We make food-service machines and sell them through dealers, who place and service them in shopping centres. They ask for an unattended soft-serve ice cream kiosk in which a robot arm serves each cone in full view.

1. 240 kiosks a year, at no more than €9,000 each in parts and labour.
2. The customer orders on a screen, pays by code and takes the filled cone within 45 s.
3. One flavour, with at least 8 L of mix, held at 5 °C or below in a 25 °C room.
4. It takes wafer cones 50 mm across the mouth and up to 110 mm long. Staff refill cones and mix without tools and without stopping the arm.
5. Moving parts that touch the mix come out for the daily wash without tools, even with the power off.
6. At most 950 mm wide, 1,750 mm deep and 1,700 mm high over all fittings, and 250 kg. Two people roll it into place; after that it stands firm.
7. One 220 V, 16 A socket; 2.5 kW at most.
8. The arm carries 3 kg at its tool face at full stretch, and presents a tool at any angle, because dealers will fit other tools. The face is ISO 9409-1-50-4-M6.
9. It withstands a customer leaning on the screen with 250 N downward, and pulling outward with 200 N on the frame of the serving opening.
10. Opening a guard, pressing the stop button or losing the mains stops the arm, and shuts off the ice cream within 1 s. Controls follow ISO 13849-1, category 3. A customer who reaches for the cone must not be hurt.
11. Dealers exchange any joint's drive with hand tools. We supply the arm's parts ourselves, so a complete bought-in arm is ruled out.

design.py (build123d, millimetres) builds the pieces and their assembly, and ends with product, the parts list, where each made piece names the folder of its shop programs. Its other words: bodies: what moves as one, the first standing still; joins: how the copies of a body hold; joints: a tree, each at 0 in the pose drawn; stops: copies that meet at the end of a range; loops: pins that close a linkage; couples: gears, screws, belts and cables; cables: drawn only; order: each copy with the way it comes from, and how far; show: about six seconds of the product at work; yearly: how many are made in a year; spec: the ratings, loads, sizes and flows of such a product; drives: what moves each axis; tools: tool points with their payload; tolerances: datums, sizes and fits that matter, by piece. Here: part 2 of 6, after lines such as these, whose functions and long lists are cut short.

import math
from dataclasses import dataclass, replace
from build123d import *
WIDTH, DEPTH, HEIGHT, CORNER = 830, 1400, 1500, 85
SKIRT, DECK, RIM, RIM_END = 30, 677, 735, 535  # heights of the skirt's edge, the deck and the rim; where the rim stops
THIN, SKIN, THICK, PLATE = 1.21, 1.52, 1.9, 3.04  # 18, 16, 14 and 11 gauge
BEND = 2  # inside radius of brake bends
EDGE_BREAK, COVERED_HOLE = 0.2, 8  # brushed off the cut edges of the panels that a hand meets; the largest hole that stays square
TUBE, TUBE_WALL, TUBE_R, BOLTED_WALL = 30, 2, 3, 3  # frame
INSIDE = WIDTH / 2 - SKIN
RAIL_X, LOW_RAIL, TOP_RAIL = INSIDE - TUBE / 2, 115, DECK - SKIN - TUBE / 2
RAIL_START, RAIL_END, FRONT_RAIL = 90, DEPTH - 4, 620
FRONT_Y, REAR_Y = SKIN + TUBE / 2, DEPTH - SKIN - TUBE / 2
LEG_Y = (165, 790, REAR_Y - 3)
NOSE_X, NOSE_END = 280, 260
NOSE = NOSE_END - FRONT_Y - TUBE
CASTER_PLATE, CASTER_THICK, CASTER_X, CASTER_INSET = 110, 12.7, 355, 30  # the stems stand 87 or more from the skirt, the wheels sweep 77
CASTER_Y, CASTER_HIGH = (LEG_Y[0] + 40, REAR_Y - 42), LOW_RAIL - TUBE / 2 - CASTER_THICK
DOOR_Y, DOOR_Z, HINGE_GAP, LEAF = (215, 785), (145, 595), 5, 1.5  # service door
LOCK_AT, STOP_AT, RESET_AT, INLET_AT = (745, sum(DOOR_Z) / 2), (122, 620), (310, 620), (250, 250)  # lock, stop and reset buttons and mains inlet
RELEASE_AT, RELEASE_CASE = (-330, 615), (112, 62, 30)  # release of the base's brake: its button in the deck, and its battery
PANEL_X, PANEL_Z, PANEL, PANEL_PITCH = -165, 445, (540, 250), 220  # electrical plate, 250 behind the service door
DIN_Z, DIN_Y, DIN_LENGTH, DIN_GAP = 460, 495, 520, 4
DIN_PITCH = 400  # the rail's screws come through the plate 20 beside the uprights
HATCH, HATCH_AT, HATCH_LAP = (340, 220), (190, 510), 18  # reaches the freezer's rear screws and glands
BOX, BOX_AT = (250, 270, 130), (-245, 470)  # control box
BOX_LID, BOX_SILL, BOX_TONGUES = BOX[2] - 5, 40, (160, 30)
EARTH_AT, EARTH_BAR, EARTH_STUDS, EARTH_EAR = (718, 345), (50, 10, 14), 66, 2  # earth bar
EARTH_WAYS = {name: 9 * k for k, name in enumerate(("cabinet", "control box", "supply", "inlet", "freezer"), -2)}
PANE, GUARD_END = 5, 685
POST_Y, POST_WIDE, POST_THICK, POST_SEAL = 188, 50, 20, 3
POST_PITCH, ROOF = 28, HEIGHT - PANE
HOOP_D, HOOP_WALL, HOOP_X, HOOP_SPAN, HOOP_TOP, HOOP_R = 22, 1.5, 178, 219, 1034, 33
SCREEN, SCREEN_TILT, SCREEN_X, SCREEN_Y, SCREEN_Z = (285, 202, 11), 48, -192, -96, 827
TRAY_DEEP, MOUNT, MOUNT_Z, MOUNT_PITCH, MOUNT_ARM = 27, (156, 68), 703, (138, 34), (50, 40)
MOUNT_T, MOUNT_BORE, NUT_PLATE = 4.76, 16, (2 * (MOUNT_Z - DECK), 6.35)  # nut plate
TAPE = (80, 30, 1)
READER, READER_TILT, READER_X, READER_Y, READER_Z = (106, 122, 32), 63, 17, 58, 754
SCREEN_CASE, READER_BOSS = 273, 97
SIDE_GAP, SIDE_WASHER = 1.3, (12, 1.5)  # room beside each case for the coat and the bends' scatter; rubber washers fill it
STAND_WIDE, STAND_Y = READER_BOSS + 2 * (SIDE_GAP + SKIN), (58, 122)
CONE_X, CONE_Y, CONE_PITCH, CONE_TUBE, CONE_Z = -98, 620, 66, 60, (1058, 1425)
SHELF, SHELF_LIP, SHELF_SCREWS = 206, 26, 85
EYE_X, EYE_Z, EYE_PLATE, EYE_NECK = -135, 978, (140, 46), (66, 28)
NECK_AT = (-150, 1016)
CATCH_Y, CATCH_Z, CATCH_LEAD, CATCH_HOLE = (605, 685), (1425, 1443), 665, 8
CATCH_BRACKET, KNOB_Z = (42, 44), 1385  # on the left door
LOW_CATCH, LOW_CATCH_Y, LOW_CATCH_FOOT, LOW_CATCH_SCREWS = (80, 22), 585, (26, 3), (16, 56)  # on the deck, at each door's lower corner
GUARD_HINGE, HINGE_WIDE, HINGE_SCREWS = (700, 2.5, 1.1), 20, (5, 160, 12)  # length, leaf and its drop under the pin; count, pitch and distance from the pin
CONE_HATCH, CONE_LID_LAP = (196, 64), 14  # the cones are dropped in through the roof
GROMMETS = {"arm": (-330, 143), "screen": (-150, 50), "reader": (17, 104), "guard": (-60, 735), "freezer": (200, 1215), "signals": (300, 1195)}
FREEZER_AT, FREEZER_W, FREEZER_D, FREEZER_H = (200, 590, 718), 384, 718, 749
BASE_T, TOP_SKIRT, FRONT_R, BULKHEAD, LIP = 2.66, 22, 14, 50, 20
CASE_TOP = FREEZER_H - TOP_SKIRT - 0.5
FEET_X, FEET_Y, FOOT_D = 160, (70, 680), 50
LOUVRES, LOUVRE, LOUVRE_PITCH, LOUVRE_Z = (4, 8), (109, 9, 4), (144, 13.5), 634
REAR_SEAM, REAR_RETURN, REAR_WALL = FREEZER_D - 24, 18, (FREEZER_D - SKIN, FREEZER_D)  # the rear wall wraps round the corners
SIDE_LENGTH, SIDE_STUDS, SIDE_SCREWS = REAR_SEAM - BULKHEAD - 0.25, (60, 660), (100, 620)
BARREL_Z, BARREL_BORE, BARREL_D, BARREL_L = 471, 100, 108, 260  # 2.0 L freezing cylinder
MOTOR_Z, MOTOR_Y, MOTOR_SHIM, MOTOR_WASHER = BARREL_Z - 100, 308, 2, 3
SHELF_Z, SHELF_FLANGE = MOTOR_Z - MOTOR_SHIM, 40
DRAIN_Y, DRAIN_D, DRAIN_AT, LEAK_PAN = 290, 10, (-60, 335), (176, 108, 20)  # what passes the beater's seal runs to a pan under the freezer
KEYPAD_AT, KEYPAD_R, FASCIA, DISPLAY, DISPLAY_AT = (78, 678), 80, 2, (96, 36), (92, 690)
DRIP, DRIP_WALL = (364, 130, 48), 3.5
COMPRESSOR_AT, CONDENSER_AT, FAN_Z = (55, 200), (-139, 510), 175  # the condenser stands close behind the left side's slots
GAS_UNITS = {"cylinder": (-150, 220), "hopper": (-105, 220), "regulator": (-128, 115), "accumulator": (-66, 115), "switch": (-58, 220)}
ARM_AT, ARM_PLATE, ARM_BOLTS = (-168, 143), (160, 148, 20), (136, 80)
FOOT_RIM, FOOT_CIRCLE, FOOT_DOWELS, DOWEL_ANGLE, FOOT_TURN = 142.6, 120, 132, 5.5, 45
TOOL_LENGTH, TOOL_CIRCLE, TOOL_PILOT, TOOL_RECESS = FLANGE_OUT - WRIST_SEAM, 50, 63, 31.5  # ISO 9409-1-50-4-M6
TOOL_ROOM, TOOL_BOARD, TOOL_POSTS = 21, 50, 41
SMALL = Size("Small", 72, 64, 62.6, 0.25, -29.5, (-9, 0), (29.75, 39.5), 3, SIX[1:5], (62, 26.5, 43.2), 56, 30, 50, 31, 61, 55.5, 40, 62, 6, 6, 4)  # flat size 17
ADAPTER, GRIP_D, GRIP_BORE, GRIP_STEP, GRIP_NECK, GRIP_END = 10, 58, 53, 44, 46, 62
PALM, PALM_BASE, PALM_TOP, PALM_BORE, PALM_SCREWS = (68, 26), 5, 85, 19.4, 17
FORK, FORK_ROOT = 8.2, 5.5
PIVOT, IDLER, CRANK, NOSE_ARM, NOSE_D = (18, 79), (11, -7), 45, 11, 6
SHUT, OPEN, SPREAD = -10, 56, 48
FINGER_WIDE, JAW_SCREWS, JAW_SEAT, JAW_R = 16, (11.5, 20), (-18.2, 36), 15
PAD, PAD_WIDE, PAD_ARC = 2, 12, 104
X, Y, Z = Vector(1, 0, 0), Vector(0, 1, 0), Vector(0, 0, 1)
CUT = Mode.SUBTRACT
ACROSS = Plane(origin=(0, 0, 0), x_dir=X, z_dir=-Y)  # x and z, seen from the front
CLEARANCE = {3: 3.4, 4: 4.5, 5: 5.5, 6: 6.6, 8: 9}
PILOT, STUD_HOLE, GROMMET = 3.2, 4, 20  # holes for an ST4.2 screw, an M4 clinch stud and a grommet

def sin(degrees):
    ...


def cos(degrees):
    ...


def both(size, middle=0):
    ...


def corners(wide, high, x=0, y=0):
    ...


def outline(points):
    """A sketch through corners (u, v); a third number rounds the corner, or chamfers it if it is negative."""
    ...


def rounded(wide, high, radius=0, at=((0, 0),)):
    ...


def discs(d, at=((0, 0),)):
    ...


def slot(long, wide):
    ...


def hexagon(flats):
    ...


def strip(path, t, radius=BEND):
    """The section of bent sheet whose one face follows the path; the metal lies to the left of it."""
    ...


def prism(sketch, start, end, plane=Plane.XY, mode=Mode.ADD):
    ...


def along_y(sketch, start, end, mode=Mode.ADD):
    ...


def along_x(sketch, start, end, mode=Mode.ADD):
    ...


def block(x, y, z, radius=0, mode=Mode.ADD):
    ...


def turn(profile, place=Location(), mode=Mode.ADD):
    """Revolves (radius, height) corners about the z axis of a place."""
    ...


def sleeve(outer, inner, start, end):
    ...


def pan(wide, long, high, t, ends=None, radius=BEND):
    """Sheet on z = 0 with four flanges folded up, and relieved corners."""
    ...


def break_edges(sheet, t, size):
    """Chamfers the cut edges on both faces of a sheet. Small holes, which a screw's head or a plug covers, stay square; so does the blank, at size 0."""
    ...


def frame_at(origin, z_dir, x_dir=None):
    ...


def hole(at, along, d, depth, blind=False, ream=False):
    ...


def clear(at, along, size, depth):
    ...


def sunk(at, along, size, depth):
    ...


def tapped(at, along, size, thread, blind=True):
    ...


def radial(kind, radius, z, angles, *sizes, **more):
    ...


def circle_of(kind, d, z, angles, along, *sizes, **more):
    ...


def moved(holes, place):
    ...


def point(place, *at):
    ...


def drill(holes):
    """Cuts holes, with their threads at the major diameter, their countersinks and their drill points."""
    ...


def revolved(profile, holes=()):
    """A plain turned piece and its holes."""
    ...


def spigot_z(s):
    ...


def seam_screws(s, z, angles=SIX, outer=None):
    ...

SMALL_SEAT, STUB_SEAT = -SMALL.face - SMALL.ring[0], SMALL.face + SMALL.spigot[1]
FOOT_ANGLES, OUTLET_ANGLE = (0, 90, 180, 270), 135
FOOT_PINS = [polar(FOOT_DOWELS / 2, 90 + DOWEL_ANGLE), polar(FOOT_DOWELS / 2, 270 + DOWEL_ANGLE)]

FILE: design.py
TOOL_PROFILE = [(0, TOOL_ROOM), (30, TOOL_ROOM), (30, STUB_SEAT), (SMALL.bore / 2, STUB_SEAT), (SMALL.bore / 2, SMALL.gap, -0.4), (SMALL.outer / 2, SMALL.gap, -0.3), (SMALL.outer / 2, 24, -1.5),
                (TOOL_PILOT / 2, 24), (TOOL_PILOT / 2, TOOL_LENGTH, -0.5), (TOOL_RECESS / 2, TOOL_LENGTH, -0.4), (TOOL_RECESS / 2, TOOL_LENGTH - 5), (0, TOOL_LENGTH - 5)]
TOOL_ANGLES, TOOL_PIN, TOOL_SOCKET_ANGLE = (45, 135, 225, 315), 0, 255
TOOL_SCREWS = seam_screws(SMALL, SMALL.face + spigot_z(SMALL))
TOOL_SOCKET, TOOL_BUTTON = radial(hole, SMALL.outer / 2, 15.5, (TOOL_SOCKET_ANGLE, 45), 8, 6.5)
TOOL_HOLES = (TOOL_SCREWS + [TOOL_SOCKET, TOOL_BUTTON] + circle_of(tapped, TOOL_CIRCLE, TOOL_LENGTH, TOOL_ANGLES, -Z, 6, TOOL_LENGTH - TOOL_ROOM, blind=False)
              + circle_of(hole, TOOL_CIRCLE, TOOL_LENGTH, [TOOL_PIN], -Z, 6.02, 6, blind=True, ream=True) + circle_of(tapped, TOOL_POSTS, TOOL_ROOM, (90, 210, 330), Z, 3, 5.5))


def make_tool_flange():
    return revolved(TOOL_PROFILE, TOOL_HOLES)


def make_panel_plug(d, head, high, deep):
    return revolved([(0, -deep), (d / 2 - 0.03, -deep), (d / 2 - 0.03, 0), (head / 2, 0), (head / 2, high, min(1, high / 2)), (0, high)])


def make_cable_bush():
    return revolved([(3.1, -6.5), (5, -6.5), (5, 0), (7, 0), (7, 3), (4.5, 6), (3.1, 6)])


PLATE_BOLTS = [tapped((x, y, 0), Z, 6, 14.5) for x, y in corners(*ARM_BOLTS)]
PLATE_THREADS = circle_of(tapped, FOOT_CIRCLE, ARM_PLATE[2], [a + FOOT_TURN for a in FOOT_ANGLES], -Z, 6, 13)
PLATE_PINS = [hole(p.rotate(Axis.Z, FOOT_TURN) + Z * ARM_PLATE[2], -Z, 4.98, 8, blind=True, ream=True) for p in FOOT_PINS]


def make_arm_plate():
    with BuildPart() as plate:
        prism(rounded(*ARM_PLATE[:2], 8), 0, ARM_PLATE[2])
        drill(PLATE_BOLTS + PLATE_THREADS + PLATE_PINS)
    return plate.part


# ---------------------------------------------------------------- gripper
ADAPTER_PROFILE = [(12, -4), (TOOL_RECESS / 2 - 0.02, -4, -0.4), (TOOL_RECESS / 2 - 0.02, 0), (TOOL_PILOT / 2, 0, -0.3), (TOOL_PILOT / 2, ADAPTER, -0.5), (GRIP_BORE / 2 - 0.02, ADAPTER),
                   (GRIP_BORE / 2 - 0.02, ADAPTER + 7, -0.4), (18, ADAPTER + 7), (18, 3), (12, 3)]
ADAPTER_SEAT, ADAPTER_POCKET, GRIP_ANGLES = 4, 10.6, (0, 90, 180, 270)
ADAPTER_BOLTS = circle_of(clear, TOOL_CIRCLE, ADAPTER_SEAT, TOOL_ANGLES, -Z, 6, ADAPTER_SEAT)
ADAPTER_HOLES = ADAPTER_BOLTS + circle_of(hole, TOOL_CIRCLE, 0, [TOOL_PIN], Z, 5.98, 6, blind=True, ream=True) + radial(tapped, GRIP_BORE / 2, ADAPTER + 4, GRIP_ANGLES, 3, 8.6, blind=False)


def make_gripper_adapter():
    with BuildPart() as adapter:
        turn(ADAPTER_PROFILE)
        prism(discs(ADAPTER_POCKET, [tuple(h.at)[:2] for h in ADAPTER_BOLTS]), ADAPTER_SEAT, ADAPTER + 7, mode=CUT)
        drill(ADAPTER_HOLES)
    return adapter.part


GRIP_PROFILE = [(5, GRIP_END - 5), (21.1, GRIP_END - 5), (21.1, GRIP_STEP - 2.5), (GRIP_BORE / 2, GRIP_STEP - 2.5), (GRIP_BORE / 2, ADAPTER, -0.3), (GRIP_D / 2, ADAPTER, -0.3), (GRIP_D / 2, GRIP_STEP, 2),
                (GRIP_NECK / 2, GRIP_STEP), (GRIP_NECK / 2, GRIP_END, -0.5), (5, GRIP_END)]
GRIP_SCREWS = radial(sunk, GRIP_D / 2, ADAPTER + 4, GRIP_ANGLES, 3, 2.6)
GRIP_OUTLET, = radial(hole, GRIP_D / 2, 24, [208], 8, 3)
PALM_BOLTS = circle_of(clear, 2 * PALM_SCREWS, GRIP_END + PALM_BASE, (90, 270), -Z, 3, PALM_BASE)
GRIP_HOLES = GRIP_SCREWS + [GRIP_OUTLET] + circle_of(clear, 2 * PALM_SCREWS, GRIP_END, (90, 270), -Z, 3, 5)
ACTUATOR_THREADS = circle_of(tapped, 2 * PALM_SCREWS, GRIP_END - 5, (90, 270), -Z, 3, 8)
MIDDLE = (SHUT + OPEN) / 2
SPOOL_Z = PIVOT[1] + NOSE_ARM * sin(SPREAD - MIDDLE)


def make_gripper_body():
    return revolved(GRIP_PROFILE, GRIP_HOLES)


def make_gripper_bush():
    return revolved([(2.3, -5), (3.97, -5), (3.97, 0), (5, 0), (5, 7, 1), (2.3, 7)])


def make_gripper_actuator():
    return revolved([(0, 19), (21, 19), (21, GRIP_END - 5), (4.95, GRIP_END - 5), (4.95, GRIP_END - 1), (4.03, GRIP_END - 1), (4.03, SPOOL_Z - 53), (0, SPOOL_Z - 53)], ACTUATOR_THREADS)


def make_gripper_rod():
    return revolved([(0, -42), (4, -42), (4, -9), (2, -9), (2, -2), (0, -2)])


SPOOL_PROFILE = [(0, -9), (5, -9, -0.3), (5, -5.55), (9.5, -5.55, -0.3), (9.5, 5.55, -0.3), (0, 5.55)]
SPOOL_GROOVE, SPOOL_THREAD = sleeve(20, 7.4, *both(NOSE_D + 0.1)), [tapped((0, 0, -9), Z, 4, 8.5)]


def make_spool():
    with BuildPart() as spool:
        turn(SPOOL_PROFILE)
        turn(SPOOL_GROOVE, mode=CUT)
        drill(SPOOL_THREAD)
    return spool.part


def pin_holes(points, wide, d):
    return [hole((x, wide / 2, z), -Y, d, wide, ream=True) for x, z in points]


PALM_PINS = pin_holes([(side * x, z) for side in (1, -1) for x, z in (PIVOT, (PIVOT[0] + IDLER[0], PIVOT[1] + IDLER[1]))], PALM[1], 2.98)


def make_palm():
    with BuildPart() as palm:
        with BuildSketch(Plane.XY.offset(GRIP_END)) as base:
            Circle(GRIP_NECK / 2)
            RectangleRounded(*PALM, 3)
            fillet([v for v in base.vertices() if abs(v.X) < GRIP_NECK / 2 and abs(abs(v.Y) - PALM[1] / 2) < 0.01], 4)
        extrude(amount=PALM_BASE)
        prism(rounded(*PALM, 3), GRIP_END, PALM_TOP)
        block(both(80), both(FORK), (GRIP_END + PALM_BASE, PALM_TOP), mode=CUT)
        prism(discs(PALM_BORE), GRIP_END, PALM_TOP, mode=CUT)
        drill(PALM_BOLTS + PALM_PINS)
    return palm.part


LINK_THICK = FORK - 0.2
LINK_PINS = pin_holes([(0, 0), (0, CRANK)], LINK_THICK, 3.03)


def make_finger_link(nose=False):
    """A link of the finger's parallelogram; the crank has a nose that runs in the spool."""
    with BuildPart() as link:
        with BuildSketch(ACROSS) as shape:
            SlotCenterPoint((0, CRANK / 2), (0, 0), 7.6)
            if nose:
                with Locations(Rot(0, 0, MIDDLE)):
                    Rectangle(NOSE_ARM, 3.6, align=(Align.MAX, Align.CENTER))
                with Locations((-NOSE_ARM * cos(MIDDLE), -NOSE_ARM * sin(MIDDLE))):
                    Circle(NOSE_D / 2)
        extrude(amount=LINK_THICK / 2, both=True)
        drill(LINK_PINS)
    return link.part


FINGER_PINS = pin_holes([(0, 0), IDLER], FINGER_WIDE, 2.98)
FINGER_SCREWS = [clear((2, 0, z), -X, 3, 6.5) for z in JAW_SCREWS]
JAW_THREADS = [tapped((-4.5, 0, z), -X, 3, 4.7, blind=False) for z in JAW_SCREWS]


def make_finger():
    with BuildPart() as finger:
        along_y(outline([(-4.5, -2.5, 4), (10, -12.5, 4), (16, -10, 3), (15.5, -2, 4), (2, 7.5, 3), (2, 24, 1), (-4.5, 24)]), *both(FINGER_WIDE))
        block((-5, 17), both(FORK), (-13, FORK_ROOT), mode=CUT)
        drill(FINGER_PINS + FINGER_SCREWS)
    return finger.part


def make_jaw():
    """Curved to the cone."""
    with BuildPart() as jaw:
        along_y(outline([(-9.2, 7.5), (-4.5, 7.5), (-4.5, 25, 2), (1, 28, 4), (1, 44, 6), (-5, 50, 1), (-9.2, 50)]), *both(FINGER_WIDE))
        along_y(discs(2 * JAW_R, [JAW_SEAT]), *both(FINGER_WIDE), CUT)
        drill(JAW_THREADS)
    return jaw.part


def make_jaw_pad():
    with BuildPart() as pad:
        along_y(discs(2 * JAW_R, [JAW_SEAT]), *both(PAD_WIDE))
        along_y(discs(2 * (JAW_R - PAD), [JAW_SEAT]), *both(PAD_WIDE), CUT)
        along_y(outline([JAW_SEAT, *((JAW_SEAT[0] + 40 * cos(a), JAW_SEAT[1] + 40 * sin(a)) for a in both(PAD_ARC))]), *both(PAD_WIDE), Mode.INTERSECT)
    return pad.part


# ---------------------------------------------------------------- cabinet
SIDE_RAIL, CROSS_RAIL, LEG = RAIL_END - RAIL_START, 2 * RAIL_X - TUBE, TOP_RAIL - LOW_RAIL - TUBE
RAIL_MIDDLE, NOSE_Y = (RAIL_START + RAIL_END) / 2, (FRONT_Y + NOSE_END) / 2
POST_SCREWS = both(POST_PITCH, POST_Y + POST_WIDE / 2)
HOOP_LEGS = both(HOOP_SPAN, HOOP_X)
FEET = [(FREEZER_AT[0] + side * FEET_X, FREEZER_AT[1] + y) for y in FEET_Y for side in (-1, 1)]
RAILS = {  # length, and where screws pass up through the deck
    "Side rail": (SIDE_RAIL, ()), "Post rail": (SIDE_RAIL, [y - RAIL_MIDDLE for y in POST_SCREWS]), "Cross rail": (CROSS_RAIL, ()), "Freezer rail": (CROSS_RAIL, both(2 * FEET_X, FREEZER_AT[0])),
    "Front rail": (FRONT_RAIL, ()), "Hoop rail": (FRONT_RAIL, HOOP_LEGS), "Nose rail": (NOSE, ()), "Arm bearer": (NOSE, both(ARM_BOLTS[1], ARM_AT[1] - NOSE_Y)), "Leg": (LEG, ())}
UPRIGHT_Y, LEG_Z = (NOSE_END, FEET[0][1]), (LOW_RAIL + TOP_RAIL) / 2
PANEL_FIXINGS = [(y, z) for y in UPRIGHT_Y for z in both(PANEL_PITCH, PANEL_Z)]
UPRIGHT_HOLES = [hole((z - LEG_Z, 0, TUBE / 2), -Z, 3.4, TUBE_WALL) for z in both(PANEL_PITCH, PANEL_Z)]


def rail_wall(name):
    return BOLTED_WALL if RAILS[name][1] else TUBE_WALL


def rail_holes(name):
    """The screw's head passes the lower wall and bears on the upper one."""
    return [h for x in RAILS[name][1] for h in (clear((x, 0, TUBE / 2), -Z, 6, BOLTED_WALL), hole((x, 0, -TUBE / 2), Z, 12, BOLTED_WALL))]


def make_rail(name):
    (length, screws), wall = RAILS[name], rail_wall(name)
    with BuildPart() as rail:
        along_x(rounded(TUBE, TUBE, wall + 1), *both(length))
        along_x(rounded(TUBE - 2 * wall, TUBE - 2 * wall, 1), *both(length), CUT)
        if screws:
            drill(rail_holes(name))
    return rail.part


def make_upright():
    with BuildPart() as upright:
        add(make_rail("Leg"))
        drill(UPRIGHT_HOLES)
    return upright.part


CASTER_THREAD = [tapped((CASTER_INSET, CASTER_INSET, CASTER_THICK), -Z, 12, CASTER_THICK, blind=False)]


def make_caster_plate():
    with BuildPart() as plate:
        prism(rounded(CASTER_PLATE, CASTER_PLATE, 6), 0, CASTER_THICK)
        drill(CASTER_THREAD)
    return plate.part


def make_caster():
    """Levelling caster, standing on its pad with the wheel just off the floor; a spanner reaches the pad's hexagon under the skirt."""
    with BuildPart() as caster:
        turn([(0, 0), (23, 0, 2), (23, 9, 3), (9, 12), (9, 28), (26, 28), (26, 40), (34, 66), (34, CASTER_HIGH), (6, CASTER_HIGH), (6, CASTER_HIGH + 15), (0, CASTER_HIGH + 15)])
        along_x(outline([(10, 72), (10, 45), (45, 18, 6), (64, 24, 6), (55, 60), (30, 72)]), *both(36))
        along_x(discs(50, [(52, 27)]), *both(24))
        prism(hexagon(19), 12, 22)
    return caster.part


def plan(inset, back):
    """The cabinet's outline from above, from the left side round the front to the right side."""
    half, slant = WIDTH / 2 - inset, inset * math.tan(math.radians(22.5))
    front = WIDTH / 2 - CORNER - slant
    return [(-half, back), (-half, CORNER + slant), (-front, inset), (front, inset), (half, CORNER + slant), (half, back)]


def make_front_skin(edge=EDGE_BREAK):
    with BuildPart() as skin:
        prism(strip(plan(0, 0)[1:-1], SKIN), SKIRT, RIM)
        drill([clear((x, 0, z), Y, 4, SKIN) for x, z in corners(*MOUNT_PITCH, SCREEN_X, MOUNT_Z)] + [hole((SCREEN_X, 0, MOUNT_Z), Y, MOUNT_BORE, SKIN)])
        break_edges(skin, SKIN, edge)
    return skin.part


RETURN = 25


def side_skin(side):
    path = [(side * WIDTH / 2, CORNER + 1.1), (side * WIDTH / 2, DEPTH), (side * (WIDTH / 2 - RETURN), DEPTH)]
    prism(strip(path[::side], SKIN), SKIRT, RIM)
    along_x(outline([(RIM_END - 10, RIM), (RIM_END, RIM, 4), (RIM_END, DECK), (DEPTH + 1, DECK), (DEPTH + 1, RIM + 1), (RIM_END - 10, RIM + 1)]), *both(WIDTH + 2), CUT)


def make_right_skin(edge=EDGE_BREAK):
    with BuildPart() as skin:
        side_skin(1)
        break_edges(skin, SKIN, edge)
    return skin.part


def make_left_skin(edge=EDGE_BREAK):
    with BuildPart() as skin:
        side_skin(-1)
        along_x(rounded(DOOR_Y[1] - DOOR_Y[0], DOOR_Z[1] - DOOR_Z[0], 2, [(sum(DOOR_Y) / 2, sum(DOOR_Z) / 2)]), -WIDTH, 0, CUT)
        drill([hole((-WIDTH / 2, *at), X, 22.3, SKIN) for at in (STOP_AT, RESET_AT)])
        break_edges(skin, SKIN, edge)
    return skin.part


INLET_SCREWS = [Vector(x, DEPTH, INLET_AT[1]) for x in both(42, INLET_AT[0])]
HATCH_SCREWS = corners(HATCH[0] + HATCH_LAP, HATCH[1] - 40, *HATCH_AT)


def make_rear_skin(edge=EDGE_BREAK):
    with BuildPart() as skin:  # with vents for the control box
        block(both(WIDTH - 2 * RETURN), (DEPTH - SKIN, DEPTH), (SKIRT, DECK))
        along_y(rounded(100, 6, 2.9, [(x, z + 16 * k) for x in (-240, -120, 0) for z in (190, 520) for k in range(5)]), DEPTH - 2, DEPTH, CUT)
        along_y(rounded(32.5, 25, 2, [INLET_AT]), DEPTH - 2, DEPTH, CUT)
        along_y(rounded(*HATCH, 10, [HATCH_AT]), DEPTH - 2, DEPTH, CUT)
        along_y(discs(PILOT, HATCH_SCREWS), DEPTH - 2, DEPTH, CUT)
        drill([hole(at, -Y, PILOT, SKIN) for at in INLET_SCREWS])
        break_edges(skin, SKIN, edge)
    return skin.part


def make_rear_hatch(edge=EDGE_BREAK):
    with BuildPart() as hatch:
        along_y(rounded(HATCH[0] + 2 * HATCH_LAP, HATCH[1] + 2 * HATCH_LAP, 6, [HATCH_AT]), DEPTH, DEPTH + THIN)
        along_y(discs(5, HATCH_SCREWS), DEPTH, DEPTH + THIN, CUT)
        break_edges(hatch, THIN, edge)
    return hatch.part


STAND_SCREWS = [(x, STAND_Y[1] + 11) for x in both(60, READER_X)]
SILL, SILL_X = 20, (-INSIDE + 10, 0)
SILL_SCREWS = [(x, GUARD_END + PANE + 12) for x in (SILL_X[0] + 50, SILL_X[1] - 50)]
DECK_BOLTS = FEET + [(side * RAIL_X, y) for side in (1, -1) for y in POST_SCREWS] + [(x, FRONT_Y) for x in HOOP_LEGS] + corners(*ARM_BOLTS, *ARM_AT)


def make_deck():
    with BuildPart() as deck:
        prism(outline([(*p, 3) for p in plan(SKIN, DEPTH - SKIN)]), -SKIN, 0)
        prism(discs(7, DECK_BOLTS), -SKIN, 0, mode=CUT)
        prism(discs(PILOT, STAND_SCREWS + SILL_SCREWS), -SKIN, 0, mode=CUT)
        prism(discs(GROMMET, GROMMETS.values()), -SKIN, 0, mode=CUT)
        prism(discs(22.3, [RELEASE_AT]), -SKIN, 0, mode=CUT)
        for x in both(2 * (CATCH_X - LOW_CATCH_SCREWS[0])):
            prism(discs(PILOT, [(x, y) for y in both(LOW_CATCH_SCREWS[1], LOW_CATCH_Y)]), -SKIN, 0, mode=CUT)
            prism(discs(CATCH_HOLE, [(x, LOW_CATCH_Y)]), -SKIN, 0, mode=CUT)
    return deck.part


SUPPLY_X, CONTROLLER_X, BOX_EARS, BOX_CABLES = 55, -62, 228, 85
BOX_SCREWS = [(x, y) for x in (SUPPLY_X, CONTROLLER_X) for y in both(BOX_EARS)]
COVER_SCREWS, BOX_VENTS = [(y, 30) for y in both(180)], [(16 * k, 75) for k in range(-5, 6)]


def make_floor_pan():
    with BuildPart() as floor:
        block(both(CROSS_RAIL - 2), (LEG_Y[0] - TUBE / 2, REAR_Y + 8), (0, THIN), 3)
        prism(discs(PILOT, [(BOX_AT[0] + x, BOX_AT[1] + y) for x, y in BOX_SCREWS]), 0, THIN, mode=CUT)
        prism(rounded(TUBE + 8, TUBE + 8, 3, [(PANEL_X + TUBE / 2, y) for y in UPRIGHT_Y]), 0, THIN, mode=CUT)
    return floor.part


DIN_SCREWS = both(DIN_PITCH, DIN_Y)


def make_electrical_plate():
    with BuildPart() as plate:
        along_x(rounded(*PANEL, 5, [(DIN_Y, PANEL_Z)]), -SKIN, 0)
        along_x(discs(5.5, PANEL_FIXINGS), -SKIN, 0, CUT)
        along_x(discs(PILOT, [(y, DIN_Z) for y in DIN_SCREWS]), -SKIN, 0, CUT)
        along_x(discs(STUD_HOLE, [(y, EARTH_AT[1]) for y in both(EARTH_STUDS, EARTH_AT[0])]), -SKIN, 0, CUT)
    return plate.part


def make_din_rail():
    """35 mm top-hat rail, EN 60715."""
    with BuildPart() as rail:
        along_x(strip([(-17.5, 6.5), (-13.5, 6.5), (-13.5, 0), (13.5, 0), (13.5, 6.5), (17.5, 6.5)], 1, 0.5), *both(DIN_LENGTH))
        prism(discs(5.2, [(y - DIN_Y, 0) for y in DIN_SCREWS]), 0, 1, mode=CUT)
    return rail.part


def make_din_unit(wide, high, deep):
    with BuildPart() as unit:
        half = [(0, 7.5), (17.55, 7.5), (17.55, 6.5), (17, 6.5), (18, 4), (19.5, 4), (19.5, 7.5), (high / 2, 7.5), (high / 2, deep - 18), (22.5, deep - 18), (22.5, deep)]
        along_x(outline(half[1:] + [(-u, v) for u, v in half[:0:-1]]), *both(wide))
    return unit.part


def make_earth_bar():
    """One way, with its own screw, for each earth wire."""
    long, wide, high = EARTH_BAR
    with BuildPart() as bar:
        block(both(long), both(wide), (0, high))
        block(both(EARTH_STUDS + 12), both(wide), (0, EARTH_EAR), 2)
        prism(discs(6, [(x, 0) for x in EARTH_WAYS.values()]), high, high + 3)
        along_y(discs(4, [(x, high / 2) for x in EARTH_WAYS.values()]), *both(wide), CUT)
        prism(discs(CLEARANCE[4], [(x, 0) for x in both(EARTH_STUDS)]), 0, EARTH_EAR, mode=CUT)
    return bar.part


def make_earth_lug():
    with BuildPart() as lug:
        prism(discs(9), 0, 1)
        block((0, 16), both(5), (0, 1))
        block((9, 16), both(5), (0, 4.5))
        prism(discs(4.4), 0, 1, mode=CUT)
    return lug.part


def make_box_base():
    """Low on the side of the service door; the far wall has two slots for the cover's tongues."""
    with BuildPart() as base:
        pan(BOX[0] - 2 * THIN, BOX[1], BOX[2], THIN, BOX_LID - 4)
        block((-BOX[0] / 2, 2 * THIN + 0.1 - BOX[0] / 2), both(BOX[1]), (BOX_SILL, BOX[2]), mode=CUT)
        prism(discs(4.5, BOX_SCREWS), 0, THIN, mode=CUT)
        along_x(discs(PILOT, COVER_SCREWS), -BOX[0], 0, CUT)
        along_x(rounded(5, 60, 2.4, BOX_VENTS), BOX[0] / 2 - 2 * THIN, BOX[0], CUT)
        along_x(rounded(BOX_TONGUES[1] + 1.5, THIN + 1.2, 0.5, [(y, BOX_LID - THIN / 2) for y in both(BOX_TONGUES[0])]), 0, BOX[0], CUT)
        along_y(discs(GROMMET, [(SUPPLY_X, BOX_CABLES), (CONTROLLER_X, BOX_CABLES)]), *both(BOX[1]), CUT)
    return base.part


def make_box_cover():
    """Top and front in one. Its two screws face the service door, and it draws out that way, under the wired electrical plate."""
    edge = BOX[0] / 2 - 2 * THIN - 1
    with BuildPart() as cover:
        along_y(strip([(edge, BOX_LID), (-BOX[0] / 2, BOX_LID), (-BOX[0] / 2, 3)], THIN), *both(BOX[1]))
        prism(rounded(14, BOX_TONGUES[1], 3, [(edge, y) for y in both(BOX_TONGUES[0])]), BOX_LID - THIN, BOX_LID)
        along_x(discs(4.5, COVER_SCREWS), -BOX[0], 0, CUT)
        along_x(rounded(5, 60, 2.4, BOX_VENTS), -BOX[0], 0, CUT)
    return cover.part


def make_box_unit(wide, high):
    """A cased supply or controller with two fixing ears."""
    with BuildPart() as unit:
        block(both(wide), both(BOX_EARS - 16), (0, high), 2)
        block(both(24), both(BOX_EARS + 14), (0, 1.5), 3)
        prism(discs(4.5, [(0, y) for y in both(BOX_EARS)]), 0, 1.5, mode=CUT)
    return unit.part


def make_grommet(t, d=GROMMET, bore=14):
    r = d / 2
    return revolved([(bore / 2, 1.5), (r + 2.5, 1.5, 1), (r + 2.5, 0), (r, 0), (r, -t), (r + 0.8, -t), (r, -t - 1.5), (bore / 2, -t - 1.5)])


def make_gland():
    with BuildPart() as gland:  # its rubber insert, with a hole for each cable, isn't drawn
        turn([(7, -9), (GROMMET / 2, -9, -0.5), (GROMMET / 2, 0), (11.5, 0), (11.5, 20, 3), (7, 20)])
        for span in ((0, 4), (8, 15)):
            prism(hexagon(24) - discs(14), *span)
    return gland.part


def make_mains_inlet():
    """IEC 60320 C20."""
    with BuildPart() as inlet:
        block(both(53), both(30), (0, 3), 5)
        block(both(32), both(24.5), (-24, 0), 2)
        block(both(29), both(21), (-17, 3), 3, CUT)
        prism(rounded(5, 2, 0, [(-6.5, -4), (6.5, -4), (0, 4)]), -17, -3)
        prism(discs(4.5, [(x, 0) for x in both(42)]), 0, 3, mode=CUT)
    return inlet.part


def make_button(head):
    """For a 22 mm panel hole, IEC 60947-5-1."""
    return revolved([(0, -48), (9.5, -48), (9.5, -14), (11, -14), (11, 0), (15, 0), (15, 6), *head])


def make_stop_button():
    return make_button([(9, 6), (9, 12), (20, 12), (20, 22, 6), (0, 24)])


def make_reset_button():
    return make_button([(11, 6), (11, 8, 1), (0, 8)])


def make_hinge_leaf(moving, length, t=LEAF, drop=0, holes=()):
    """Continuous hinge about z; its leaves lie on x = -t - drop, and fold to within twice the drop."""
    side, knuckles = (1 if moving else -1), [both(length / 5 - 0.4, k * length / 5) for k in ((-1, 1) if moving else (-2, 0, 2))]
    with BuildPart() as leaf:
        block((-t - drop, -drop), sorted((side * 2.7, side * HINGE_WIDE)), both(length))
        for span in knuckles:
            prism(discs(5), *span)
            block((-t - drop, -drop), sorted((0, side * 3)), span)
        prism(discs(2.1 if moving else 2), *both(length - 0.4), mode=CUT if moving else Mode.ADD)
        if holes:
            drill(holes)
    return leaf.part


def make_service_door(edge=EDGE_BREAK):
    with BuildPart() as door:
        top, bottom = DOOR_Z[1] - 2, DOOR_Z[0] + 2
        along_y(strip([(16, top), (0, top), (0, bottom), (16, bottom)], SKIN), DOOR_Y[0] + HINGE_GAP, DOOR_Y[1] - 2)
        for z in ((bottom - 1, bottom + 5), (top - 5, top + 1)):
            block((-1, 17), (DOOR_Y[1] - 14, DOOR_Y[1]), z, mode=CUT)
        drill([hole((0, *LOCK_AT), X, 19.2, SKIN)])
        break_edges(door, SKIN, edge)
    return door.part


LOCK_REACH = SKIN + TUBE + 1
LOCK_THREAD = [tapped((0, 0, -LOCK_REACH - 2.5), Z, 4, 13.5)]


def make_lock_body():
    return revolved([(6.03, -28), (9.5, -28), (9.5, 0), (11.5, 0), (11.5, 3, -1), (7.03, 3), (7.03, 0), (6.03, 0)])


def make_lock_plug():
    with BuildPart() as plug:
        turn([(0, -LOCK_REACH), (6, -LOCK_REACH), (6, 0.05), (7, 0.05), (7, 3), (0, 3)])
        block(both(7), both(7), (-LOCK_REACH - 2.5, -LOCK_REACH), 1)
        block(both(1.6), both(8), (-6, 3), mode=CUT)
        drill(LOCK_THREAD)
    return plug.part


def make_lock_tongue():
    with BuildPart() as tongue:
        prism(rounded(56, 18, 8, [(18, 0)]), -PLATE, 0)
        prism(rounded(7.2, 7.2, 0.8), -PLATE, 0, mode=CUT)
    return tongue.part


# ---------------------------------------------------------------- guard, hoop, screen, reader and cone tubes
def make_guard_front():
    """One sheet, line-bent four times, with the serving opening cut round the hoop."""
    opening = HOOP_D + 1
    with BuildPart() as guard:
        prism(strip(plan(SKIN + TAPE[2], POST_Y - POST_SEAL), PANE, PANE), DECK, ROOF)
        along_y(rounded(HOOP_SPAN + opening, 2 * (HOOP_TOP - DECK) + opening, HOOP_R + opening / 2, [(HOOP_X, DECK)]), 0, 10, CUT)
        along_y(rounded(MOUNT[0] + 6, 2 * (NUT_PLATE[0] + 3), 6, [(SCREEN_X, DECK)]), 0, 10, CUT)
    return guard.part


POST_X = INSIDE - POST_THICK / 2
ROOF_SCREWS = [clear((side * POST_X, POST_Y + POST_WIDE / 2, PANE), -Z, 4, PANE) for side in (1, -1)]


def make_guard_roof():
    with BuildPart() as roof:
        prism(outline([(*p, 2 * PANE) for p in plan(SKIN, GUARD_END + PANE)]), 0, PANE)
        prism(Pos(CONE_X, CONE_Y) * slot(*CONE_HATCH), 0, PANE, mode=CUT)
        drill(ROOF_SCREWS)
    return roof.part


def make_cone_lid(lap, t):
    """The lid, or the plate under it that keeps it in the hatch."""
    with BuildPart() as lid:
        prism(slot(CONE_HATCH[0] + 2 * lap, CONE_HATCH[1] + 2 * lap), 0, t)
    return lid.part


FACE_SCREWS = [tapped((-POST_THICK / 2, POST_WIDE / 2 - 8, z), X, 3, 7.5) for z in (28, ROOF - DECK - 20)]  # on the inner face
POST_HOLES = [tapped((RAIL_X - POST_X, y, 0), Z, 6, 15) for y in both(POST_PITCH)] + [tapped((0, 0, ROOF - DECK), -Z, 4, 9)] + FACE_SCREWS
GUARD_DOOR_Y, GUARD_DOOR_Z, DOOR_FOOT = (POST_Y + POST_WIDE + HINGE_GAP, GUARD_END - 2), (RIM + 3, ROOF - 4), (RIM_END + 3, DECK + 3)
RIB_LENGTH = CATCH_Z[0] - 3 - DOOR_FOOT[1]
HINGE_HOLES = [clear((-GUARD_HINGE[2], -HINGE_SCREWS[2], (k - HINGE_SCREWS[0] // 2) * HINGE_SCREWS[1]), -X, 4, GUARD_HINGE[1]) for k in range(HINGE_SCREWS[0])]


def post_holes(side):
    """The hinge's screws stand near the rear edge of the outer face, so the posts are a right and a left one."""
    return POST_HOLES + [tapped((POST_THICK / 2, side * ((POST_WIDE + HINGE_GAP) / 2 + h.at.Y), sum(GUARD_DOOR_Z) / 2 - DECK + h.at.Z), -X, 4, 11) for h in HINGE_HOLES]

def make_guard_post(side):
    with BuildPart() as post:
        prism(rounded(POST_THICK, POST_WIDE, 1), 0, ROOF - DECK)
        drill(post_holes(side))
    return post.part


def make_guard_door():
    """Behind the rim's end it comes down to the deck, where its second catch holds it."""
    (front, rear), (bottom, top), (heel, foot) = GUARD_DOOR_Y, GUARD_DOOR_Z, DOOR_FOOT
    with BuildPart() as door:
        along_x(outline([(*p, 3) for p in ((front, bottom), (heel, bottom), (heel, foot), (rear, foot), (rear, top), (front, top))]), *both(PANE))
    return door.part


def make_slab(wide, long, t, radius=0):
    with BuildPart() as slab:
        prism(rounded(wide, long, radius), 0, t)
    return slab.part


SHELF_DEEP = 105
SHELF_FIXINGS = [(CONE_X + side * SHELF_SCREWS, z - 16) for z in CONE_Z for side in (1, -1)]
EYE_FIXINGS = [(x, EYE_Z + 10) for x in both(22, EYE_X - 20)]
CATCH_X, LATCH_Z = FREEZER_AT[0] + FREEZER_W / 2, sum(CATCH_Z) / 2
EYE_CABLE, CATCH_CABLE = (EYE_X + 45, EYE_Z + 10), 26 - CATCH_X
CATCH_FIXINGS = [(CATCH_CABLE, z) for z in both(26, LATCH_Z)]


def make_door_catch():
    """Its lead leaves through a nipple in the adhesive face."""
    with BuildPart() as catch:
        prism(rounded(CATCH_Y[1] - CATCH_Y[0], CATCH_Z[1] - CATCH_Z[0], 2), 0, INSIDE - PANE - 1 - CATCH_X)
        prism(discs(CATCH_HOLE - 0.6, [(CATCH_LEAD - sum(CATCH_Y) / 2, 0)]), -4, 0)
    return catch.part


LOW_CATCHES = [Pos(side * CATCH_X, LOW_CATCH_Y, DECK) * Rot(0, 0, 90 - 90 * side) for side in (1, -1)]
LOW_CATCH_HOLES = [clear((-LOW_CATCH_SCREWS[0], y, LOW_CATCH_FOOT[1]), -Z, 4, LOW_CATCH_FOOT[1]) for y in both(LOW_CATCH_SCREWS[1])]


def make_low_catch():
    """Its foot is screwed to the deck, and covers the hole for its lead."""
    long, high = LOW_CATCH
    with BuildPart() as catch:
        block((0, INSIDE - PANE - 1 - CATCH_X), both(long), (0, high), 2)
        block((-LOW_CATCH_FOOT[0], 5), both(long), (0, LOW_CATCH_FOOT[1]), 2)
        prism(discs(CATCH_HOLE - 0.6, [(-LOW_CATCH_SCREWS[0], 0)]), -6, 0)
        drill(LOW_CATCH_HOLES)
    return catch.part


def make_catch_bracket():
    """Gives the left catch the wall that the freezer gives the right one."""
    with BuildPart() as bracket:
        prism(strip([(CATCH_BRACKET[0] - CATCH_X, GUARD_END), (-CATCH_X, GUARD_END), (-CATCH_X, CATCH_Y[0])], THICK), *both(CATCH_BRACKET[1], LATCH_Z))
        along_x(discs(CATCH_HOLE, [(CATCH_LEAD, LATCH_Z)]), -CATCH_X, THICK - CATCH_X, CUT)
        along_y(discs(CATCH_HOLE + 3, [(CATCH_CABLE, LATCH_Z)]), GUARD_END - THICK, GUARD_END, CUT)
        along_y(discs(PILOT, CATCH_FIXINGS), GUARD_END - THICK, GUARD_END, CUT)
    return bracket.part


def make_knob(d, high):
    return revolved([(0, 0), (0.35 * d, 0), (0.35 * d, 2), (0.2 * d, 4), (0.2 * d, high - 6, 2), (d / 2, high - 5, 1.5), (d / 2, high, 3), (0, high)])


ROOF_RIB, RIB_SEAL = FREEZER_AT[2] + FREEZER_H + POST_SEAL, (FREEZER_W - 10, 8)  # its lower edge, and the strip under it


def make_rear_pane():
    """Its top runs on over the freezer as a rib, which lies on a rubber strip there and carries the roof's corner."""
    edge = FREEZER_AT[0] - FREEZER_W / 2 - 2
    with BuildPart() as pane:
        along_y(outline([(-INSIDE, DECK), (edge, DECK), (edge, ROOF_RIB, 5), (CATCH_X, ROOF_RIB, 3), (CATCH_X, ROOF), (-INSIDE, ROOF)]), 0, PANE)
        along_y(discs(5, SHELF_FIXINGS + EYE_FIXINGS + CATCH_FIXINGS + [NECK_AT]), 0, PANE, CUT)
        along_y(discs(CATCH_HOLE, [EYE_CABLE, (CATCH_CABLE, LATCH_Z)]), 0, PANE, CUT)
    return pane.part


SILL_HOLES = [hole((x, y - GUARD_END - PANE, 2), -Z, 4.5, 2) for x, y in SILL_SCREWS]


def make_sill():
    with BuildPart() as sill:
        along_x(outline([(0, 0), (SILL, 0), (SILL, 2), (2, 2), (2, SILL), (0, SILL)]), *SILL_X)
        drill(SILL_HOLES)
    return sill.part


PLUG_FLANGE = 3
HOOP_HIGH = HOOP_TOP - DECK - PLUG_FLANGE


def make_hoop():
    with BuildPart() as hoop:
        with BuildLine(ACROSS):
            FilletPolyline((-HOOP_SPAN / 2, 0), (-HOOP_SPAN / 2, HOOP_HIGH), (HOOP_SPAN / 2, HOOP_HIGH), (HOOP_SPAN / 2, 0), radius=HOOP_R)
        with BuildSketch(Plane.XY):
            with Locations((-HOOP_SPAN / 2, 0)):
                Circle(HOOP_D / 2)
                Circle(HOOP_D / 2 - HOOP_WALL, mode=CUT)
        sweep()
    return hoop.part


PLUG_PROFILE = [(0, 0), (HOOP_D / 2, 0, -0.3), (HOOP_D / 2, PLUG_FLANGE), (HOOP_D / 2 - HOOP_WALL - 0.15, PLUG_FLANGE), (HOOP_D / 2 - HOOP_WALL - 0.15, 16, -1), (0, 16)]
PLUG_THREAD = [tapped((0, 0, 0), Z, 6, 16, blind=False)]


def make_hoop_plug():
    return revolved(PLUG_PROFILE, PLUG_THREAD)


SCREEN_FACE = frame_at((SCREEN_X, SCREEN_Y, SCREEN_Z), (0, -sin(SCREEN_TILT), cos(SCREEN_TILT)), X)
SCREEN_ROOT = point(SCREEN_FACE.inverse(), SCREEN_X, -MOUNT_T, MOUNT_Z)
TRAY, TRAY_BACK = (SCREEN_CASE + 2 * (SIDE_GAP + PLATE), SCREEN[1] - 6), -SCREEN[2] - TRAY_DEEP
SCREEN_ARM = TRAY_BACK - SCREEN_ROOT.Z
TRAY_SCREWS = [clear((side * TRAY[0] / 2, y, 15), -side * X, 4, PLATE) for side in (1, -1) for y in both(164)]
SCREEN_THREADS = [tapped(h.at + h.along * (PLATE + SIDE_GAP) + Z * TRAY_BACK, h.along, 4, 12) for h in TRAY_SCREWS]
PICTURE = (SCREEN[0] - 44, SCREEN[1] - 46)


def make_touchscreen():
    with BuildPart() as screen:
        block(both(SCREEN[0]), both(SCREEN[1]), (-SCREEN[2], 0), 7)
        chamfer(screen.edges().group_by(Axis.Z)[-1], 1.5)
        block(both(SCREEN_CASE), both(TRAY[1] - 8), (TRAY_BACK + 7, -SCREEN[2]), 3)
        block(both(PICTURE[0] + 2.4), both(PICTURE[1] + 2.4), (-1.5, 0), mode=CUT)
        drill(SCREEN_THREADS)
    return screen.part


def make_screen_tray():
    with BuildPart() as tray:
        pan(*TRAY, TRAY_DEEP, PLATE, radius=3)
        drill(TRAY_SCREWS + [hole((0, SCREEN_ROOT.Y, 0), Z, GROMMET, PLATE)])
    return tray.part


def make_screen_arm():
    wide, high = MOUNT_ARM
    with BuildPart() as arm:
        prism(rounded(wide, high, TUBE_R), -high, SCREEN_ARM)
        prism(rounded(wide - 2 * TUBE_WALL, high - 2 * TUBE_WALL, TUBE_R - TUBE_WALL), -high, SCREEN_ARM, mode=CUT)
        split(bisect_by=Plane(origin=(0, 0, 0), z_dir=(0, -cos(SCREEN_TILT), sin(SCREEN_TILT))))
    return arm.part


MOUNT_SCREWS = [clear((x, y, MOUNT_T), -Z, 4, MOUNT_T) for x, y in corners(*MOUNT_PITCH)]
MOUNT_THREADS = [tapped((x, y, NUT_PLATE[1]), -Z, 4, NUT_PLATE[1], blind=False) for x, y in corners(*MOUNT_PITCH)]


def make_mount_plate(holes, high, t):
    with BuildPart() as plate:
        prism(rounded(MOUNT[0], high, 8), 0, t)
        drill(holes + [hole((0, 0, t), -Z, MOUNT_BORE, t)])
    return plate.part


def make_mount_bush():
    r = MOUNT_BORE / 2 - 0.1
    return revolved([(6, 1.5), (r + 2.5, 1.5, 1), (r + 2.5, 0), (r, 0), (r, -13, -0.5), (6, -13)])


READER_FACE = frame_at((READER_X, READER_Y, READER_Z), (0, -sin(READER_TILT), cos(READER_TILT)), X)
READER_SCREWS = [clear((side * STAND_WIDE / 2, y, -READER[2] - 9), -side * X, 4, SKIN) for side in (1, -1) for y in both(28)]
READER_THREADS = [tapped(h.at + h.along * (SKIN + SIDE_GAP), h.along, 4, 12) for h in READER_SCREWS]


def make_code_reader():
    with BuildPart() as reader:
        block(both(READER[0]), both(READER[1]), (-READER[2], -7), 6)
        block(both(READER_BOSS), both(48), (-READER[2] - 17, -READER[2]))
        drill(READER_THREADS)
    return reader.part


def make_reader_bezel():
    with BuildPart() as bezel:
        block(both(READER[0]), both(READER[1]), (-7, 0), 6)
        block(both(66, -10), both(READER[1] - 18), (-2, 0), 3, CUT)
    return bezel.part


def make_reader_stand():
    """An upright channel with a foot; its cheeks are cut to the reader's slope."""
    back, top = point(READER_FACE, 0, 0, -READER[2]), READER_Z + 28
    slope = [(back.Y + k * cos(READER_TILT), back.Z + k * sin(READER_TILT)) for k in (-70, 70)]
    (left, right), (front, rear), relief = both(STAND_WIDE, READER_X), STAND_Y, BEND + SKIN + 1.5
    with BuildPart() as stand:
        prism(strip([(right, front), (right, rear), (left, rear), (left, front)], SKIN), DECK + relief, top)
        along_x(strip([(rear - SKIN, DECK + relief), (rear - SKIN, DECK), (rear + 20, DECK)], SKIN), left + relief, right - relief)
        for x in both(STAND_WIDE - SKIN, READER_X):
            block(both(SKIN, x), (front, rear - relief), (DECK, DECK + relief))
        along_x(outline([*slope, (0, slope[1][1]), (0, slope[0][1])]), left - 1, right + 1, CUT)
        prism(discs(4.5, STAND_SCREWS), DECK, DECK + SKIN, mode=CUT)
        drill(moved(READER_SCREWS, READER_FACE))
    return stand.part


CONES = [(k * CONE_PITCH, 0) for k in (-1, 0, 1)]
CLAMP_SCREWS = [(-CONE_PITCH / 2, -27), (CONE_PITCH / 2, 27)]
RETAINER_T, CLAMP_T = 2, 3


def make_cone_shelf(upper):
    front, back = GUARD_END - CONE_Y - SHELF_DEEP, GUARD_END - CONE_Y
    with BuildPart() as shelf:
        along_x(strip([(back, -SHELF_LIP), (back, 0), (front, 0), (front, -SHELF_LIP)], SKIN), *both(SHELF))
        prism(discs(CONE_TUBE + 0.8 if upper else CONE_TUBE - 4, CONES), -SKIN, 0, mode=CUT)
        along_y(discs(PILOT, [(x, -16) for x in both(2 * SHELF_SCREWS)]), back - SKIN, back, CUT)
        if not upper:
            prism(discs(PILOT, CLAMP_SCREWS), -SKIN, 0, mode=CUT)
    return shelf.part


def make_cone_retainer():
    """Eight soft lips round each hole hold the stack and let one cone be pulled through."""
    with BuildPart() as retainer:
        with BuildSketch() as sheet:
            RectangleRounded(SHELF - 6, 72, 5)
            with Locations(*CONES):
                Circle(19, mode=CUT)
                for angle in range(0, 180, 45):
                    SlotOverall(CONE_TUBE - 6, 2, rotation=angle, mode=CUT)
            with Locations(*CLAMP_SCREWS):
                Circle(2.25, mode=CUT)
        extrude(amount=RETAINER_T)
    return retainer.part


def make_cone_clamp():
    with BuildPart() as clamp:
        prism(rounded(SHELF - 6, 72, 5), 0, CLAMP_T)
        prism(discs(CONE_TUBE + 0.2, CONES), 0, CLAMP_T, mode=CUT)
        prism(discs(4.5, CLAMP_SCREWS), 0, CLAMP_T, mode=CUT)
    return clamp.part


CONE_LENGTH = ROOF - CONE_Z[0] - RETAINER_T - 1


def make_eye_plate():
    with BuildPart() as plate:
        along_y(rounded(*EYE_PLATE, 2, [(EYE_X, EYE_Z)]), -SKIN, 0)
        along_y(rounded(EYE_NECK[0], 2 * EYE_NECK[1], 2, [(NECK_AT[0], EYE_Z + EYE_PLATE[1] / 2)]), -SKIN, 0)
        along_y(discs(4.5, [*EYE_FIXINGS, NECK_AT]), -SKIN, 0, CUT)
        along_y(discs(14, [EYE_CABLE]), -SKIN, 0, CUT)
    return plate.part


def make_cone_photocell():
    with BuildPart() as cell:
        along_y(rounded(34, 14, 2), -20, 0)
        drill([hole((x, 0, 0), -Y, PILOT, 11) for x in both(22)])
    return cell.part


# ---------------------------------------------------------------- freezer
HALF = FREEZER_W / 2
UNDER_TOP = FREEZER_H - THIN
COMPRESSOR_FEET, CONDENSER_FEET = corners(110, 170), [(-25, y) for y in both(220)]
MOTOR_FEET = corners(140, 110, 0, MOTOR_Y + 80)
BASE_SCREWS = [(COMPRESSOR_AT[0] + x, COMPRESSOR_AT[1] + y) for x, y in COMPRESSOR_FEET] + [(CONDENSER_AT[0] + x, CONDENSER_AT[1] + y) for x, y in CONDENSER_FEET]
BASE_CABLES = [(GROMMETS[name][0] - FREEZER_AT[0], GROMMETS[name][1] - FREEZER_AT[1]) for name in ("freezer", "signals")]
GAS_THREADS = [tapped((0, y, 0), Z, 4, 11) for y in both(24)]
GAS_SCREWS = [(x, y + h.at.Y) for x, y in GAS_UNITS.values() for h in GAS_THREADS]
SIDE_HOLE = (CATCH_LEAD - FREEZER_AT[1] - BULKHEAD - SIDE_LENGTH / 2, LATCH_Z - FREEZER_AT[2])  # under the door catch; plugged on the left side
PANEL_STUDS, PANEL_SCREWS = ([(side * (HALF - 13), z) for side in (1, -1) for z in heights] for heights in (SIDE_STUDS, SIDE_SCREWS))
FRONT_SCREWS = [hole((side * HALF, 34, 25), -side * X, 4.5, THIN) for side in (1, -1)]
WALL_CABLES, VALVE_CABLE, FREEZER_EARTH = [(x, z) for z in (630, 665) for x in (150, 132, 114, 96)] + [(150, 560), (125, 540), (78, 665)], (30.7, 590), [(60, 660), (150, 635)]
WALL_GROMMET, FRONT_GROMMET, EARTH_TAB = 12, 8, (150, 560)
CONTROLLER_STUDS, CONTROLLER_EAR = [(45, 630)], 3  # behind the fascia
FASCIA_SCREW = clear((148, -FASCIA, 662), Y, 4, FASCIA + THIN)
FASCIA_THREAD = [tapped(FASCIA_SCREW.at + Y * FASCIA_SCREW.depth, Y, 4, 11)]


def make_freezer_base():
    """The tongue at the front carries the drip tray, and its lip keeps it on."""
    with BuildPart() as base:
        prism(outline([(-HALF, FREEZER_D), (-HALF, 0, FRONT_R + THIN), (-140, 0, 2), (-140, -112, 10), (140, -112, 10), (140, 0, 2), (HALF, 0, FRONT_R + THIN), (HALF, FREEZER_D)]), 0, BASE_T)
        along_x(strip([(-DRIP[1] - 1 - BASE_T, 16), (-DRIP[1] - 1 - BASE_T, 0), (-110, 0)], BASE_T, 3), *both(40))
        prism(discs(6.6, BASE_SCREWS + [(side * FEET_X, y) for side in (1, -1) for y in FEET_Y]), 0, BASE_T, mode=CUT)
        prism(discs(GROMMET, [*BASE_CABLES, DRAIN_AT]), 0, BASE_T, mode=CUT)
        prism(discs(CLEARANCE[4], GAS_SCREWS), 0, BASE_T, mode=CUT)
        prism(discs(STUD_HOLE, FREEZER_EARTH), 0, BASE_T, mode=CUT)
    return base.part


FREEZER_FOOT = FREEZER_AT[2] - DECK
FREEZER_FOOT_PROFILE = [(0, 0), (FOOT_D / 2, 0, -1), (FOOT_D / 2, FREEZER_FOOT, -0.5), (FOOT_D / 2 - 5, FREEZER_FOOT), (FOOT_D / 2 - 5, 14), (0, 14)]
FREEZER_FOOT_THREAD = [tapped((0, 0, 0), Z, 6, 14, blind=False)]


def make_freezer_foot():
    return revolved(FREEZER_FOOT_PROFILE, FREEZER_FOOT_THREAD)


def make_bulkhead():
    inside = HALF - THIN
    with BuildPart() as wall:
        prism(strip([(inside, 22), (inside, BULKHEAD), (-inside, BULKHEAD), (-inside, 22)], THICK), BASE_T, UNDER_TOP)
        along_y(rounded(14, 2 * (FREEZER_H - CASE_TOP), 0, [(x, FREEZER_H) for x in both(FREEZER_W)]), 0, BULKHEAD, CUT)
        along_y(discs(BARREL_D + 0.2, [(0, BARREL_Z)]), 40, BULKHEAD, CUT)
        along_y(discs(STUD_HOLE, PANEL_STUDS), 40, BULKHEAD, CUT)
        along_y(discs(WALL_GROMMET, WALL_CABLES + [VALVE_CABLE]), 40, BULKHEAD, CUT)
        drill([hole(h.at + h.along * THIN, h.along, PILOT, THICK) for h in FRONT_SCREWS])
    return wall.part


def make_rear_wall(edge=EDGE_BREAK):
    """The side panels' screws pass its back and bear on its returns."""
    half = [(HALF - REAR_RETURN, REAR_SEAM), (HALF, REAR_SEAM), (HALF, FREEZER_D)]
    with BuildPart() as wall:
        prism(strip(half + [(-x, y) for x, y in half[::-1]], SKIN), BASE_T, CASE_TOP)
        block(both(FREEZER_W - 14), REAR_WALL, (CASE_TOP, UNDER_TOP))
        along_y(discs(5, PANEL_SCREWS), REAR_SEAM, REAR_SEAM + SKIN, CUT)
        along_y(discs(9, PANEL_SCREWS), *REAR_WALL, CUT)
        break_edges(wall, SKIN, edge)
    return wall.part


def make_motor_shelf():
    with BuildPart() as shelf:
        along_y(strip([(110, SHELF_Z - SHELF_FLANGE), (110, SHELF_Z), (-110, SHELF_Z), (-110, SHELF_Z - SHELF_FLANGE)], THICK), BULKHEAD, REAR_WALL[0])
        prism(discs(10, MOTOR_FEET), SHELF_Z - THICK, SHELF_Z, mode=CUT)  # wide, so that the spigot alone places the motor
        prism(discs(GROMMET, [(0, DRAIN_Y)]), SHELF_Z - THICK, SHELF_Z, mode=CUT)
    return shelf.part


def grid(count, pitch, z):
    return [((i - (count[0] - 1) / 2) * pitch[0], z + (j - (count[1] - 1) / 2) * pitch[1]) for i in range(count[0]) for j in range(count[1])]


def make_louvre(drop):
    """The hood of a louvre, open toward -y; dropped by the sheet's thickness it is the hood's underside."""
    long, wide, high = LOUVRE
    with BuildPart() as hood:
        along_x(outline([(-wide / 2, -5), (-wide / 2, high - drop), (wide / 2, -drop), (wide / 2, -5)]), *both(long))
        along_y(outline([(-long / 2, -5), (-long / 2, -drop), (-long / 2 + high, high - drop), (long / 2 - high, high - drop), (long / 2, -drop), (long / 2, -5)]), *both(wide), Mode.INTERSECT)
        block(both(long), both(wide), (-6, -THIN), mode=CUT)
    return hood.part
